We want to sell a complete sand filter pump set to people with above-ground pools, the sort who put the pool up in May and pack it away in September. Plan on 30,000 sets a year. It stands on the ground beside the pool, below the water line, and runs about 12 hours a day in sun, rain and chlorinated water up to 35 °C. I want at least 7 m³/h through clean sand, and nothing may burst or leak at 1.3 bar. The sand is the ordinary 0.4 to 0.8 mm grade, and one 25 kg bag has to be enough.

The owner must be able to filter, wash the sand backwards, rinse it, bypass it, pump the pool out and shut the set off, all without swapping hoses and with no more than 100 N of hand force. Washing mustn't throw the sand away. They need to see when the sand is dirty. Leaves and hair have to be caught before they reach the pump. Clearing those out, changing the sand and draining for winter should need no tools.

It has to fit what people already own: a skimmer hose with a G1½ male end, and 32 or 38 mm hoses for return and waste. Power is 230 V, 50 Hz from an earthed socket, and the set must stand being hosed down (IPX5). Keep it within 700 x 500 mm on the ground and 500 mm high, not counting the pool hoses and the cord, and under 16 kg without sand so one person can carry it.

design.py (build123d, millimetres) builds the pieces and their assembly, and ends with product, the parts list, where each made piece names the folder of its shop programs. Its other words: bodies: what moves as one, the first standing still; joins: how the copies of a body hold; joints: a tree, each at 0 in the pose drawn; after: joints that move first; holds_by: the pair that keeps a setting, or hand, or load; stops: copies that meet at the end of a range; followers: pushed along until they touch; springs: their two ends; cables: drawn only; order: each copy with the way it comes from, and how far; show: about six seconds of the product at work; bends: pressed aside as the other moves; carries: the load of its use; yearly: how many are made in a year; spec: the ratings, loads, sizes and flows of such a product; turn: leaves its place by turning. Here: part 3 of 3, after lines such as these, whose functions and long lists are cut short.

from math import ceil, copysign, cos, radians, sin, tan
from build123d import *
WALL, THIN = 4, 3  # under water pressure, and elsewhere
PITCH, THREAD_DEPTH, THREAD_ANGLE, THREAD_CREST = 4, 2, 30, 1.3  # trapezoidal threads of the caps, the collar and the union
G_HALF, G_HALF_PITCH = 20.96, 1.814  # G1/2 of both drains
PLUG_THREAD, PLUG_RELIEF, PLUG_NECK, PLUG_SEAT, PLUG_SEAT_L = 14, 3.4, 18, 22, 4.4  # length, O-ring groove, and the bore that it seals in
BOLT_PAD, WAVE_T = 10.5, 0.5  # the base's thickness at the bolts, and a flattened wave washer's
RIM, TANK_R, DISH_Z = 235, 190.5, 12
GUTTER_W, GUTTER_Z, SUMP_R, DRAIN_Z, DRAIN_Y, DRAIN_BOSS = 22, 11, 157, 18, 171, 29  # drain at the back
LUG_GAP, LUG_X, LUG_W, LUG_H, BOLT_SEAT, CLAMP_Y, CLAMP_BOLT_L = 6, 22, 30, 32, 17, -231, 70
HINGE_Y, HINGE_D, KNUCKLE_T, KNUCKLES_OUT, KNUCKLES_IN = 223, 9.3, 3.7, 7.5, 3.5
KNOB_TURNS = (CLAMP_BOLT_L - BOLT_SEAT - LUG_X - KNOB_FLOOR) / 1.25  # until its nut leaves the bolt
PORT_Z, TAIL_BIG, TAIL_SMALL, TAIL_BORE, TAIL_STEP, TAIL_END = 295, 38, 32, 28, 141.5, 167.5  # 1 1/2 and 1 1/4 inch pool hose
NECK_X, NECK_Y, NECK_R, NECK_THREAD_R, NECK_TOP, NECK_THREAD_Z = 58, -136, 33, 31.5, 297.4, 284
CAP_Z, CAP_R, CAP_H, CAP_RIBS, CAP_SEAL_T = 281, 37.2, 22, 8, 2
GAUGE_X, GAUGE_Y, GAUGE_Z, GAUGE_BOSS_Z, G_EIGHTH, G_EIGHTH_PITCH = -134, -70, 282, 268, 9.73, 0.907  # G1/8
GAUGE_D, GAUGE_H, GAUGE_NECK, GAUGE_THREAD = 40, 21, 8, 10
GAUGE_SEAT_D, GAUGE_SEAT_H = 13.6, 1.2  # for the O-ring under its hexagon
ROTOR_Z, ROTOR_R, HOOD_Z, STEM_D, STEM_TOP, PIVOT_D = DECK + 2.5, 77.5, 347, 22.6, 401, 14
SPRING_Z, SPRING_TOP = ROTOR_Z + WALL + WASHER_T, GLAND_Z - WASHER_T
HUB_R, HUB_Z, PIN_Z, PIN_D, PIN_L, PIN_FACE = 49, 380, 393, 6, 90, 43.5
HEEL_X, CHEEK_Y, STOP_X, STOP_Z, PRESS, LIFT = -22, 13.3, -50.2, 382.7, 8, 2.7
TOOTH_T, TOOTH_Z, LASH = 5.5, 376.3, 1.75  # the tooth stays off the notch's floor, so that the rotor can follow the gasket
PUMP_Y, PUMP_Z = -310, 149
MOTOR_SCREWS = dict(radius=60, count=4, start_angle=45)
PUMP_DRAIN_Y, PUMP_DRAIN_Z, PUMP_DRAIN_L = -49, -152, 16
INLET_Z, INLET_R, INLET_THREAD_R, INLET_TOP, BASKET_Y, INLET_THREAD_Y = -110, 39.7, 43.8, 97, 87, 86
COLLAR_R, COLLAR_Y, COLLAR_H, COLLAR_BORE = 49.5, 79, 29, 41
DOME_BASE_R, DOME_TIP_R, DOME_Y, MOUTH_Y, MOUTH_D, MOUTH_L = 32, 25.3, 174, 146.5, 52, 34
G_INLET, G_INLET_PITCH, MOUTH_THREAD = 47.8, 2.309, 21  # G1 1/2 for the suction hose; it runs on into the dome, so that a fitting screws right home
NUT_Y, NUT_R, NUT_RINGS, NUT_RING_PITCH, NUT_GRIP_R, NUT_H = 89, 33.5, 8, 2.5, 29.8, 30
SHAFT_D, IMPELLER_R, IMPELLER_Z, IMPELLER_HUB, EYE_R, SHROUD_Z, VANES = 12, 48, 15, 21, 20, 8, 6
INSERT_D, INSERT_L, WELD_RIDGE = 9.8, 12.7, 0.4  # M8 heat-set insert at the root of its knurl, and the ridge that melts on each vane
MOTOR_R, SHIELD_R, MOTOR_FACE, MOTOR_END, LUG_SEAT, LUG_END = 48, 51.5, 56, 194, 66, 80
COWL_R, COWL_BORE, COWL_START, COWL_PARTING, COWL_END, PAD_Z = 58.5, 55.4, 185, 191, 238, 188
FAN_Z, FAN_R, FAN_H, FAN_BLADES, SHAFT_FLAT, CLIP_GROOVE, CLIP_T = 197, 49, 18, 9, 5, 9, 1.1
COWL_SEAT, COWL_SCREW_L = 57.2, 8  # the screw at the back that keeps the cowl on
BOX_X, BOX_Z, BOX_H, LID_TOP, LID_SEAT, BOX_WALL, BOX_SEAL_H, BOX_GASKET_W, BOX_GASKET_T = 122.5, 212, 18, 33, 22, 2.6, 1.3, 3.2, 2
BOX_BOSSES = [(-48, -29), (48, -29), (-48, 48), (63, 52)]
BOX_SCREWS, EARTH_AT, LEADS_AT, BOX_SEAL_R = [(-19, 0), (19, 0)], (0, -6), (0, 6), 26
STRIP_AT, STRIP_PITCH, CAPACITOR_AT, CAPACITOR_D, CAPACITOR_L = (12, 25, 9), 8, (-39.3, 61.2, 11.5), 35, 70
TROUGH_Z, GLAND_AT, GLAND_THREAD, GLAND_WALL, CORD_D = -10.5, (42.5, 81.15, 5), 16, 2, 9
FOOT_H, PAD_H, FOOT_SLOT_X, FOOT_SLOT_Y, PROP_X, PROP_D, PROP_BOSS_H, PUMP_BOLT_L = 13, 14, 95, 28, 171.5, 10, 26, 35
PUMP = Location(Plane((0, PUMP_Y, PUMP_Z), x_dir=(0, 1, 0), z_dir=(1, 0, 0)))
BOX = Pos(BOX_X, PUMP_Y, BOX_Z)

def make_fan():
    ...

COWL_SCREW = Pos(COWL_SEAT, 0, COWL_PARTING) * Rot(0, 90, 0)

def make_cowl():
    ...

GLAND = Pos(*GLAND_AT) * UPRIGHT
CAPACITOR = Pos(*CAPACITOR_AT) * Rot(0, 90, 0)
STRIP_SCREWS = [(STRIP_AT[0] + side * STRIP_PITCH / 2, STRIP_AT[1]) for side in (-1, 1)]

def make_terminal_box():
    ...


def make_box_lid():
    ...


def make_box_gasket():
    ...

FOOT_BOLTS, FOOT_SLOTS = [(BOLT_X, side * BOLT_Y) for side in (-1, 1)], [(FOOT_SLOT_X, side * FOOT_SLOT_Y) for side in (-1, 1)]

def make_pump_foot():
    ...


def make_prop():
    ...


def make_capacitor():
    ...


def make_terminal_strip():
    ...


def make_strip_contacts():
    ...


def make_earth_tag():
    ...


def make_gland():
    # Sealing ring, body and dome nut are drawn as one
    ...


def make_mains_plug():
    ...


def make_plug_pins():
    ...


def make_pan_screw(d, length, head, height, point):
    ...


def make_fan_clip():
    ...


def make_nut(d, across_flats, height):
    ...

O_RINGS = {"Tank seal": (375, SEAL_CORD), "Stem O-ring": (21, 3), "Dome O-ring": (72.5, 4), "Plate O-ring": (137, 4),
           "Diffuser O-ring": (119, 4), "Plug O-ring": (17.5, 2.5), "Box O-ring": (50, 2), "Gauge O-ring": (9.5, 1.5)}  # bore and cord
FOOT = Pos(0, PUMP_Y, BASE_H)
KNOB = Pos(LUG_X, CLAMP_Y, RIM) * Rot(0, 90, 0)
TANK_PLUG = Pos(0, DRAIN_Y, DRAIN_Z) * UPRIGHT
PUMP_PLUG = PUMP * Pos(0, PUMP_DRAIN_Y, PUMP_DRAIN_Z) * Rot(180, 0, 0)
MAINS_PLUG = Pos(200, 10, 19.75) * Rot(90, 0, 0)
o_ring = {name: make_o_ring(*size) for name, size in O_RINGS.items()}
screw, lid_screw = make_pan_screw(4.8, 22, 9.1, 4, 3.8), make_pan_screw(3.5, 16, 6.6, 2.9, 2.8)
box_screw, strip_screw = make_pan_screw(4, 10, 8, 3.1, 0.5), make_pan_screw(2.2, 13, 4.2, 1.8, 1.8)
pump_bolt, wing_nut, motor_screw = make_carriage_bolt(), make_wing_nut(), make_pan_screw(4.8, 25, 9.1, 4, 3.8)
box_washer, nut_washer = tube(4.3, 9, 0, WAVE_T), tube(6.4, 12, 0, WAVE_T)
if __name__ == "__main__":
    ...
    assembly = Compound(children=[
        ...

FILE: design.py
        *[PUMP * place * Pos(0, 0, LUG_SEAT) * motor_screw for place in PolarLocations(**MOTOR_SCREWS)],  # Motor screw
        PUMP * Pos(0, 0, FAN_Z) * make_fan(),  # Fan-1
        PUMP * Pos(0, 0, FAN_Z + FAN_H) * make_fan_clip(),  # Fan clip-1
        PUMP * make_cowl(),  # Fan cowl-1
        PUMP * COWL_SCREW * make_pan_screw(3, COWL_SCREW_L, 5.6, 2.4, 0.4),  # Cowl screw-1
        BOX * Pos(0, 0, -0.8) * o_ring["Box O-ring"],  # Box O-ring-1
        BOX * make_terminal_box(),  # Terminal box-1
        *[BOX * Pos(*at, THIN) * box_washer for at in BOX_SCREWS],  # Box washer

        *[BOX * Pos(*at, THIN + WAVE_T) * box_screw for at in BOX_SCREWS],  # Box screw
        BOX * Pos(*EARTH_AT) * make_earth_tag(),  # Earth tag-1
        BOX * Pos(*EARTH_AT, 0.75) * box_washer,  # Earth washer-1
        BOX * Pos(*EARTH_AT, 0.75 + WAVE_T) * box_screw,  # Earth screw-1
        BOX * Pos(*STRIP_AT) * make_terminal_strip(),  # Terminal strip-1
        BOX * Pos(*STRIP_AT) * make_strip_contacts(),  # Terminal strip contacts-1
        *[BOX * Pos(*at, STRIP_AT[2] + 6.4) * strip_screw for at in STRIP_SCREWS],  # Strip screw
        BOX * CAPACITOR * make_capacitor(),  # Capacitor-1

        BOX * GLAND * make_gland(),  # Cable gland-1
        BOX * GLAND * Pos(0, 0, -GLAND_WALL - 5) * Rot(0, 0, 30) * make_nut(GLAND_THREAD, 22, 5),  # Gland nut-1
        BOX * Pos(0, 0, BOX_H - (BOX_GASKET_T - BOX_SEAL_H) / 2) * make_box_gasket(),  # Box gasket-1
        BOX * make_box_lid(),  # Box lid-1
        *[BOX * Pos(*at, LID_SEAT) * lid_screw for at in BOX_BOSSES],  # Lid screw
        MAINS_PLUG * make_mains_plug(),  # Mains plug-1
        MAINS_PLUG * make_plug_pins(),  # Mains plug pins-1
        FOOT * make_pump_foot(),  # Pump foot-1
        FOOT * Pos(PROP_X, 0, FOOT_H) * make_prop(),  # Motor prop-1
        *[FOOT * Pos(*at, -BOLT_PAD) * Rot(180, 0, 0) * pump_bolt for at in FOOT_BOLTS],  # Pump bolt
        *[FOOT * Pos(*at, PAD_H) * nut_washer for at in FOOT_BOLTS],  # Wing nut washer
        *[FOOT * Pos(*at, PAD_H + WAVE_T) * wing_nut for at in FOOT_BOLTS],  # Wing nut
    ])

GREY, DARK, BLACK, WHITE = "#c4c7ca plastic", "#8b9096 plastic", "#3c3f43 plastic", "#ececea plastic"  # UV-stabilised grades
MOULDED = {"Base": ("PP", DARK), "Tank": ("PP-GF30", GREY), "Tank drain plug": ("PP", DARK), "Bottom strainer": ("PP", WHITE), "Partition": ("HDPE", WHITE),
           "Cover": ("PP-GF30", GREY), "Distributor": ("PP", WHITE), "Left ring half": ("PA6-GF30", DARK),
           "Right ring half": ("PA6-GF30", DARK), "Hinge pin": ("PA6-GF30", DARK), "Knob": ("PA6-GF30", BLACK), "Screw cap": ("PP-GF30", DARK),
           "Valve rotor": ("PP-GF30", WHITE), "Slip washer": ("acetal (POM)", WHITE), "Bonnet": ("PP-GF30", GREY), "Lever": ("PP-GF30", DARK),
           "Union nut": ("PP-GF30", DARK), "Pump housing": ("PP-GF30", GREY), "Pump drain plug": ("PP", DARK), "Basket": ("PP", WHITE),
           "Strainer dome": ("PC", "clear"), "Collar": ("PP", DARK), "Diffuser": ("PP-GF30", GREY), "Impeller": ("PP-GF30", BLACK),
           "Impeller shroud": ("PP-GF30", BLACK), "Seal plate": ("PP-GF30", GREY), "Fan": ("PP", WHITE), "Fan cowl": ("PP V0", DARK),
           "Terminal box": ("PC-ABS V0", DARK), "Box lid": ("PC-ABS V0", DARK), "Pump foot": ("PP-GF30", GREY)}
RUBBER = ["Spoked gasket", "Bonnet gasket", "Cap seal", "Union seal", "Slinger", "Motor prop"]
MADE = {**MOULDED, **{name: ("rubber EPDM", "black rubber") for name in RUBBER}, "Box gasket": ("foam", "black rubber"),  # closed-cell EPDM
        "Valve spring": ("stainless steel 316", "stainless steel"), "Heel washer": ("stainless steel 304", "stainless steel")}
FOLDERS = {**{name: name.lower().replace(" ", "_") for name in MADE}, "Tank drain plug": "pump_drain_plug"}
STAINLESS = {"Clamp bolt": f"ISO4017 M8x{CLAMP_BOLT_L}", "Knob nut": "ISO4032 M8", "Bonnet screw": "TAPPING 4.8x22", "Pump screw": "TAPPING 4.8x22", "Motor screw": "TAPPING 4.8x25",
             "Strainer screw": "TAPPING 4.8x16", "Distributor screw": "TAPPING 4.8x16",
             "Lid screw": "TAPPING 3.5x16", "Strip screw": "TAPPING 2.2x13", "Box screw": "ISO7045 M4x10", "Earth screw": "ISO7045 M4x10", "Cowl screw": "ISO7045 M3x8",
             "Box washer": "DIN137 M4", "Earth washer": "DIN137 M4", "Wing nut washer": "DIN137 M6", "Wing nut": "DIN315 M6", "Fan clip": f"DIN6799 {CLIP_GROOVE}"}
MOTOR_UNIT = "pump motor, single-phase induction 230 V 50 Hz 450 W, 2850 rpm, with thermal protector, IPX5"
GAUGE_UNIT = "back-entry pressure gauge 40, 0 to 2.5 bar, G1/8"
STRIP_UNIT = "terminal strip, 3 poles, 2.5 mm2, 450 V, 24 A"
PLUG_UNIT = "European mains plug CEE 7/7, 10 A, rubber cord H07RN-F 3 x 1.0 mm2"
SEAL_UNIT = "mechanical shaft seal 12 mm, carbon on ceramic, with bellows and spring"
UP, DOWN, LEFT, RIGHT, FRONT, BACK = [0, 0, 1], [0, 0, -1], [-1, 0, 0], [1, 0, 0], [0, -1, 0], [0, 1, 0]


def unit(name, material, finish, grams, **more):
    return {"bought": name, "material": material, "finish": finish, "grams": grams, **more}


def screwed(male, d, pitch, start, end):
    return {"male": male, "d": d, "pitch": pitch, "from": list(start), "to": list(end)}


def copies(name, count, first=1):
    return [f"{name}-{n}" for n in range(first, count + 1)]


def put(names, way=None, travel=None, **more):
    """A step of the assembly."""
    names = [names] if isinstance(names, str) else names
    return {"put": [n if n[0] == "@" or n[-1].isdigit() else n + "-1" for n in names], **({"from": way, "travel": travel} if way else {}), **more}


def screw_on(name, at, turns, axis=UP, pitch=PITCH, on="frame"):
    """The joint of a piece that comes off its thread after so many turns."""
    return {"name": name, "type": "screw", "on": on, "moves": name, "at": list(at), "axis": axis, "pitch": pitch, "range": [0, 360 * turns], "comes_out": True}


def wire(d, colour, *points):
    """A cable through points of the terminal box, each with its direction."""
    return {"d": d, "finish": colour, "through": [["frame", list((BOX * Pos(*at)).position), way] for at, way in points]}


def pole(n, side):
    return STRIP_AT[0] + (n - 2) * STRIP_PITCH, STRIP_AT[1] + side * 5, STRIP_AT[2] + 3.4


CORD_END = (GLAND_AT[0], GLAND_AT[1] - 10, GLAND_AT[2])
CAPACITOR_LEADS = [(CAPACITOR_AT[0] + CAPACITOR_L, CAPACITOR_AT[1] + y, CAPACITOR_AT[2] + 4) for y in (-5, 3)]
NECK_AXES = [[side * NECK_X, NECK_Y, CAP_Z] for side in (1, -1)]
INLET_AXIS, OUTLET_AXIS = [INLET_Z, PUMP_Y, PUMP_Z + COLLAR_Y], [0, PUMP_Y, PUMP_Z + NUT_Y]
DRAIN_THREAD = screwed(True, G_HALF, G_HALF_PITCH, (0, 0, -PLUG_RELIEF), (0, 0, -PLUG_THREAD))
THREADS = {"Tank drain plug": [DRAIN_THREAD], "Pump drain plug": [DRAIN_THREAD],
           "Tank": [screwed(False, G_HALF, G_HALF_PITCH, (0, DRAIN_Y - PLUG_SEAT_L, DRAIN_Z), (0, SUMP_R - WALL, DRAIN_Z))],
           "Pump housing": [screwed(False, G_HALF, G_HALF_PITCH, (0, PUMP_DRAIN_Y, PUMP_DRAIN_Z + PLUG_SEAT_L), (0, PUMP_DRAIN_Y, PUMP_DRAIN_Z + PUMP_DRAIN_L))],
           "Cover": [screwed(False, G_EIGHTH, G_EIGHTH_PITCH, (GAUGE_X, GAUGE_Y, GAUGE_Z - GAUGE_SEAT_H), (GAUGE_X, GAUGE_Y, GAUGE_BOSS_Z))],
           "Strainer dome": [screwed(False, G_INLET, G_INLET_PITCH, (-MOUTH_L, 0, MOUTH_Y), (MOUTH_THREAD - MOUTH_L, 0, MOUTH_Y))]}
SUCTION = [INLET_Z, PUMP_Y - MOUTH_L + 10, PUMP_Z + MOUTH_Y]

product = {
    "name": "Sand filter pump set",
    "yearly": 30000,
    "pieces": {
        **{name: {"folder": FOLDERS[name], "material": material, "finish": finish, **({"threads": THREADS[name]} if name in THREADS else {})}
           for name, (material, finish) in MADE.items()},
        **{name: {"bought": size, "material": "stainless steel 316", "finish": "stainless steel"} for name, size in STAINLESS.items()},
        **{name: {"bought": f"ORING {bore}x{cord}", "material": "rubber EPDM"} for name, (bore, cord) in O_RINGS.items()},
        "Impeller insert": unit(f"heat-set insert M8 x {INSERT_L}, knurl 10.4", "brass", "brass", 3.6, threads=[screwed(False, 8, 1.25, (0, 0, 0), (0, 0, -INSERT_L))]),
        "Cable gland": unit("nylon cord gland M16 x 1.5 with sealing ring, for 4.5 to 10 mm, IP68", "PA6", "light grey plastic", 6.4, threads=[screwed(True, GLAND_THREAD, 1.5, (0, 0, 0), (0, 0, -7))]),
        "Gland nut": unit("lock nut M16 x 1.5, nylon", "PA6", "light grey plastic", 1.3, threads=[screwed(False, GLAND_THREAD, 1.5, (0, 0, 0), (0, 0, 5))]),
        "Lever pin": unit(f"grooved pin ISO 8745 {PIN_D} x {PIN_L}", "stainless steel 316", "stainless steel", 20),
        "Pump bolt": unit(f"carriage bolt M6 x {PUMP_BOLT_L}, DIN 603, A4", "stainless steel 316", "stainless steel", 8.7, threads=[screwed(True, 6, 1, (0, 0, -PUMP_BOLT_L), (0, 0, -17))]),
        "Motor": unit(MOTOR_UNIT, "aluminium", "aluminium", 4700, threads=[
            screwed(False, 4, 0.7, *[(y, BOX_Z - PUMP_Z - depth, BOX_X + x) for depth in (0, 10)]) for x, y in (*BOX_SCREWS, EARTH_AT)]
            + [screwed(False, 3, 0.5, (COWL_BORE - 0.1, 0, COWL_PARTING), (COWL_SEAT - COWL_SCREW_L - 1, 0, COWL_PARTING))]),
        "Motor shaft": unit(MOTOR_UNIT, "stainless steel 316", "stainless steel", 175, threads=[screwed(True, 8, 1.25, (0, 0, IMPELLER_HUB), (0, 0, IMPELLER_HUB - 11))]),
        "Seal head": unit(SEAL_UNIT, "rubber EPDM", "black rubber", 10),
        "Seal seat": unit(SEAL_UNIT, "ceramic", "white ceramic", 8),
        "Gauge": unit(GAUGE_UNIT, "stainless steel 304", "stainless steel", 55, threads=[screwed(True, G_EIGHTH, G_EIGHTH_PITCH, (0, 0, 0), (0, 0, -GAUGE_THREAD))]),
        "Gauge dial": unit(GAUGE_UNIT, "aluminium", "white paint", 1.5),
        "Gauge pointer": unit(GAUGE_UNIT, "aluminium", "black paint", 0.15),
        "Gauge window": unit(GAUGE_UNIT, "acrylic", "clear", 2),
        "Hose": unit("corrugated pool hose 38 mm, 1.5 bar, with a cuff and a union flange", "LDPE", WHITE, 60, flexible=True),
        "Hose clip": unit("worm-drive hose clip 32 to 50 mm", "stainless steel 304", "stainless steel", 22),
        "Capacitor": unit(f"motor run capacitor 8 uF 450 V, {CAPACITOR_D} x {CAPACITOR_L}, leads, plain base", "PP", WHITE, 85),
        "Terminal strip": unit(STRIP_UNIT, "PA6", WHITE, 3),
        "Terminal strip contacts": unit(STRIP_UNIT, "brass", "brass", 2.4),
        "Earth tag": unit("crimp ring terminal M4, 0.5-1.5 mm2", "copper, tinned", "tin", 0.6),
        "Mains plug": unit(PLUG_UNIT, "PVC", "black plastic", 180),
        "Mains plug pins": unit(PLUG_UNIT, "brass", "nickel", 7),
    },
    "bodies": {
        "frame": ["Base-1"],
        "impeller": ["Motor shaft-1", "Impeller-1", "Impeller shroud-1", "Impeller insert-1", "Seal head-1", "Slinger-1", "Fan-1", "Fan clip-1"],
        "rotor": ["Valve rotor-1", "Slip washer-1"],
        "lever": ["Lever-1", "Lever pin-1"],
        "pointer": ["Gauge pointer-1"],
        "service cap": ["Screw cap-1", "Cap seal-1"],
        "vent cap": ["Screw cap-2", "Cap seal-2"],
        "collar": ["Collar-1"],
        "dome": ["Strainer dome-1"],
        "union": ["Union nut-1"],
        "tank drain": ["Tank drain plug-1", "Plug O-ring-1"],
        "pump drain": ["Pump drain plug-1", "Plug O-ring-2"],
        "left half": ["Left ring half-1", "Clamp bolt-1", "Hinge pin-1"],
        "knob": ["Knob-1", "Knob nut-1"],
    },
    "joins": [
        # The ring's halves also wedge the flanges of tank and cover together, drawn shut by the knob
        ["Spoked gasket-1", "Cover-1", "press"], ["Clamp bolt-1", "Left ring half-1", "press"], ["Knob-1", "Knob nut-1", "overmould"],
        *[[bolt, "Base-1", "snap"] for bolt in copies("Pump bolt", 2)], *[[f"Cap seal-{n}", f"Screw cap-{n}", "snap"] for n in (1, 2)],
        ["Partition-1", "Bottom strainer-1", "rests"],
        ["Hinge pin-1", "Left ring half-1", "rests"], ["Tank-1", "Base-1", "rests"], ["Lever pin-1", "Lever-1", "press"],
        ["Hose clip-1", "Hose-1", "clamp"], ["Hose-1", "Bonnet-1", "clamp"],
        ["Impeller insert-1", "Impeller-1", "press"],  # knurled, and melted in with a hot tip
        ["Impeller shroud-1", "Impeller-1", "weld"], ["Seal head-1", "Motor shaft-1", "press"],
        ["Seal seat-1", "Seal plate-1", "press"], ["Slinger-1", "Motor shaft-1", "press"], ["Fan-1", "Motor shaft-1", "press"], ["Fan clip-1", "Motor shaft-1", "snap"],
        ["Fan cowl-1", "Motor-1", "snap"], ["Gauge window-1", "Gauge-1", "press"], ["Motor prop-1", "Pump foot-1", "press"],
    ],
    "joints": [
        {"name": "motor", "type": "hinge", "on": "frame", "moves": "impeller", "at": [0, PUMP_Y, PUMP_Z], "axis": LEFT},
        # The valve has no end stop, and turns on past a whole turn either way
        {"name": "valve", "type": "turn-slide", "on": "frame", "moves": "rotor", "at": [0, 0, ROTOR_Z], "axis": UP,
         "range": {"slide": [0, LIFT], "turn": [-360, 0]}, "after": {"press": PRESS}, "holds_by": ["Lever-1", "Bonnet-1"]},
        {"name": "press", "type": "hinge", "on": "rotor", "moves": "lever", "at": [0, 0, PIN_Z], "axis": FRONT, "range": [-LASH, PRESS], "holds_by": "hand"},
        {"name": "gauge", "type": "hinge", "on": "frame", "moves": "pointer", "at": [GAUGE_X, GAUGE_Y, GAUGE_Z], "axis": DOWN, "range": [0, 270], "holds_by": "load"},
        screw_on("service cap", NECK_AXES[0], 3.75), screw_on("vent cap", NECK_AXES[1], 3.75), screw_on("collar", INLET_AXIS, 4.25), screw_on("union", OUTLET_AXIS, 2.5),
        screw_on("tank drain", TANK_PLUG.position, 6, BACK, G_HALF_PITCH), screw_on("pump drain", PUMP_PLUG.position, 6, LEFT, G_HALF_PITCH),
        # As the knob is unscrewed, the left half with its bolt swings open; once the knob is off, it swings on until the ring comes away
        {"name": "ring", "type": "hinge", "on": "frame", "moves": "left half", "at": [0, HINGE_Y, RIM], "axis": DOWN, "range": [0, 4]},
        screw_on("knob", KNOB.position, KNOB_TURNS, RIGHT, 1.25, "left half"),
        # Dome and basket lift out once the collar is off, and the cover once the ring is open; the order shows those ways
        {"name": "swivel", "type": "hinge", "on": "frame", "moves": "dome", "at": INLET_AXIS, "axis": UP, "after": {"collar": 45}, "holds_by": ["Collar-1", "Strainer dome-1"]},
    ],
    "followers": [{"joint": "valve.slide", "between": ["Lever-1", "Heel washer-1"], "toward": -1}, {"joint": "ring", "between": ["Knob-1", "Right ring half-1"], "toward": 1}],
    "stops": [{"joint": "press", "at": PRESS, "between": ["Lever-1", "Bonnet-1"]}],
    "bends": [["Hose-1", "Union nut-1"]],
    "springs": [{"copy": "Valve spring-1", "from": ["frame", [0, 0, SPRING_TOP]], "to": ["rotor", [0, 0, SPRING_Z]]}],
    "cables": [
        # The cord runs from a socket with a 30 mA residual-current breaker; only a short length is drawn
        {"d": CORD_D, "finish": "black rubber", "through": [["frame", at, way] for at, way in (
            ([200, -52, 19.75], FRONT), ([185, -120, 30], FRONT), ([172, -175, 120], UP), (list((BOX * GLAND * Pos(0, 0, 24)).position), FRONT), (list((BOX * Pos(*CORD_END)).position), FRONT))]},
        wire(2, "brown plastic", (CORD_END, FRONT), ((30, 39, 10), LEFT), (pole(1, 1), FRONT)),  # live
        wire(2, "blue plastic", (CORD_END, FRONT), ((32, 40, 13), LEFT), (pole(2, 1), FRONT)),  # neutral
        wire(2, "green plastic", (CORD_END, FRONT), ((34, 20, 9), FRONT), ((22, -8, 9), LEFT), ((EARTH_AT[0] + 10, EARTH_AT[1], 1.65), LEFT)),  # earth
        *[wire(2, "black plastic", (lead, RIGHT), ((32, 41, 18), LEFT), (pole(n, 1), FRONT)) for n, lead in zip((2, 3), CAPACITOR_LEADS)],
        *[wire(2, colour, (pole(n, -1), FRONT), ((LEADS_AT[0] + 2.5 * (n - 2), LEADS_AT[1], -11), DOWN))  # protector, main and auxiliary winding
          for n, colour in enumerate(("brown plastic", "blue plastic", "red plastic"), 1)],
    ],
    "order": [
        put("Base"), put(copies("Pump bolt", 2), DOWN, 75),
        {"group": "wheel", "steps": [put("Impeller"), put("Impeller insert", RIGHT, 15), put("Impeller shroud", LEFT, 10)]},
        {"group": "pump", "steps": [
            put(["Motor", "Motor shaft"]), put("Slinger", LEFT, 45), put("Seal plate", LEFT, 50), put(copies("Motor screw", 4), RIGHT, 40),
            put("Seal seat", LEFT, 35), put("Seal head", LEFT, 30), put("@wheel", LEFT, 20), put("Plate O-ring", LEFT, 40), put("Diffuser", LEFT, 30),
            put("Diffuser O-ring", LEFT, 15), put("Pump housing", LEFT, 110), put(copies("Pump screw", 6, 3), RIGHT, 25),
            put("Fan", RIGHT, 26), put("Fan clip", FRONT, 18), put("Fan cowl", RIGHT, 38), put("Cowl screw", BACK, 12),
            {"group": "foot", "steps": [put("Pump foot"), put("Motor prop", UP, 15)]}, put("@foot", DOWN, 40), put(copies("Pump screw", 2), RIGHT, 25),
            put("Box O-ring", UP, 10), put("Terminal box", UP, 20), put(copies("Box washer", 2), UP, 20), put(copies("Box screw", 2), UP, 30), put("Cable gland", BACK, 12),
            put("Gland nut", UP, 30, path=[[0, -5.5, 0], [0, 0, 30]]),
            put("Earth tag", UP, 25), put("Earth washer", UP, 25), put("Earth screw", UP, 30), put(["Terminal strip", "Terminal strip contacts"], UP, 20), put(copies("Strip screw", 2), UP, 20),
            put("Capacitor", UP, 30), put("Box gasket", UP, 15), put("Box lid", UP, 15), put(copies("Lid screw", 4), UP, 25),
            {"group": "pump plug", "steps": [put("Pump drain plug"), put("Plug O-ring-2", RIGHT, 16)]}, put("@pump plug", LEFT, 18),
            put("Basket", UP, 135), put("Dome O-ring", UP, 10), put("Strainer dome", UP, 10),
            put("Collar", UP, 100, lead=PITCH, at=INLET_AXIS, path=[[0, 0, 25.3], [0, -4.6, 0], [0, 0, 75]])]},
        put("@pump", UP, 30), put(copies("Wing nut washer", 2), UP, 14), put(copies("Wing nut", 2), UP, 14),
        {"group": "valve", "steps": [
            put("Cover"), put("Distributor", DOWN, 100), put("Distributor screw", DOWN, 65), put("Spoked gasket", UP, 20), put("Bonnet gasket", UP, 20),
            put("Valve rotor", UP, 20), put("Slip washer-1", UP, 85), put("Valve spring", UP, 85), put("Slip washer-2", UP, 50),
            put("Stem O-ring-1", UP, 45), put("Stem O-ring-2", UP, 45), put("Bonnet", UP, 90), put(copies("Bonnet screw", 9), UP, 70),
            put("Heel washer", UP, 30), put("Lever", UP, 30), put("Lever pin", FRONT, 100),
            put("Gauge O-ring", UP, 10), put(["Gauge", "Gauge dial", "Gauge pointer", "Gauge window"], UP, 12),
            *[{"group": f"cap {n}", "steps": [put(f"Screw cap-{n}"), put(f"Cap seal-{n}", DOWN, 20)]} for n in (1, 2)],
            *[put(f"@cap {n}", UP, 20, lead=PITCH, at=at) for n, at in enumerate(NECK_AXES, 1)]]},
        {"group": "filter", "steps": [
            put("Tank"), {"group": "tank plug", "steps": [put("Tank drain plug"), put("Plug O-ring-1", FRONT, 16)]}, put("@tank plug", BACK, 18),
            put("Bottom strainer", UP, 225), put(copies("Strainer screw", 6), UP, 200),
            put("Partition", UP, 185), put("Tank seal", UP, 10), put("@valve", UP, 40),  # the user's sand is left out
            {"group": "left half", "steps": [put("Left ring half"), put("Clamp bolt", LEFT, 75)]},
            put("@left half", LEFT, 120), put("Right ring half", RIGHT, 120), put("Hinge pin", UP, 30),
            {"group": "knob", "steps": [put("Knob nut"), put("Knob", RIGHT, 15)]}, put("@knob", RIGHT, 35)]},
        put("@filter", UP, 25, path=[[0, 0, 25], [0, 200, 0]]), put("Union seal", UP, 10),
        # The hose, with its nut and its clip on it, is bent into place before these are done up
        put("Union nut", UP, 14, lead=PITCH, at=OUTLET_AXIS), put("Hose clip", FRONT, 30), put("Hose", in_place="threaded"),
        put(["Mains plug", "Mains plug pins"], UP, 30),
    ],
    "show": [
        {"move": {"press": PRESS}, "seconds": 0.7},
        {"move": {"valve.turn": -60}, "seconds": 1.3},
        {"move": {"press": 0}, "seconds": 0.5},
        {"move": {"motor": 1080, "gauge": 70}, "seconds": 1},
        {"move": {"motor": 3600}, "seconds": 2.5, "steady": True},
    ],
    "carries": [{"on": ["Bottom strainer-1"], "newtons": 160}],  # the sand; a dirty bed adds 4 kN, which stays within the tank
    "spec": {
        "volts": 230, "watts": 450, "ip": 45,  # IPX5
        "loads": [{"in": name, "bar": 1.5} for name in ("Tank-1", "Bonnet-1", "Pump housing-1")] + [{"joint": "press", "newtons": 100}],
        "mates": [["Strainer dome-1", "G1 1/2"]],
        "flows": [{"of": "water", "bar": 1.5, "in": SUCTION, "out": [TAIL_END - 12, 0, PORT_Z], "open": {"valve.turn": -60}, "shut": {"valve.turn": -300}, "bore": 20},
                  {"of": "water", "bar": 1.5, "in": SUCTION, "out": [12 - TAIL_END, 0, PORT_Z], "open": {"valve.turn": 0}, "shut": {"valve.turn": -300}, "bore": 20}],
    },
}
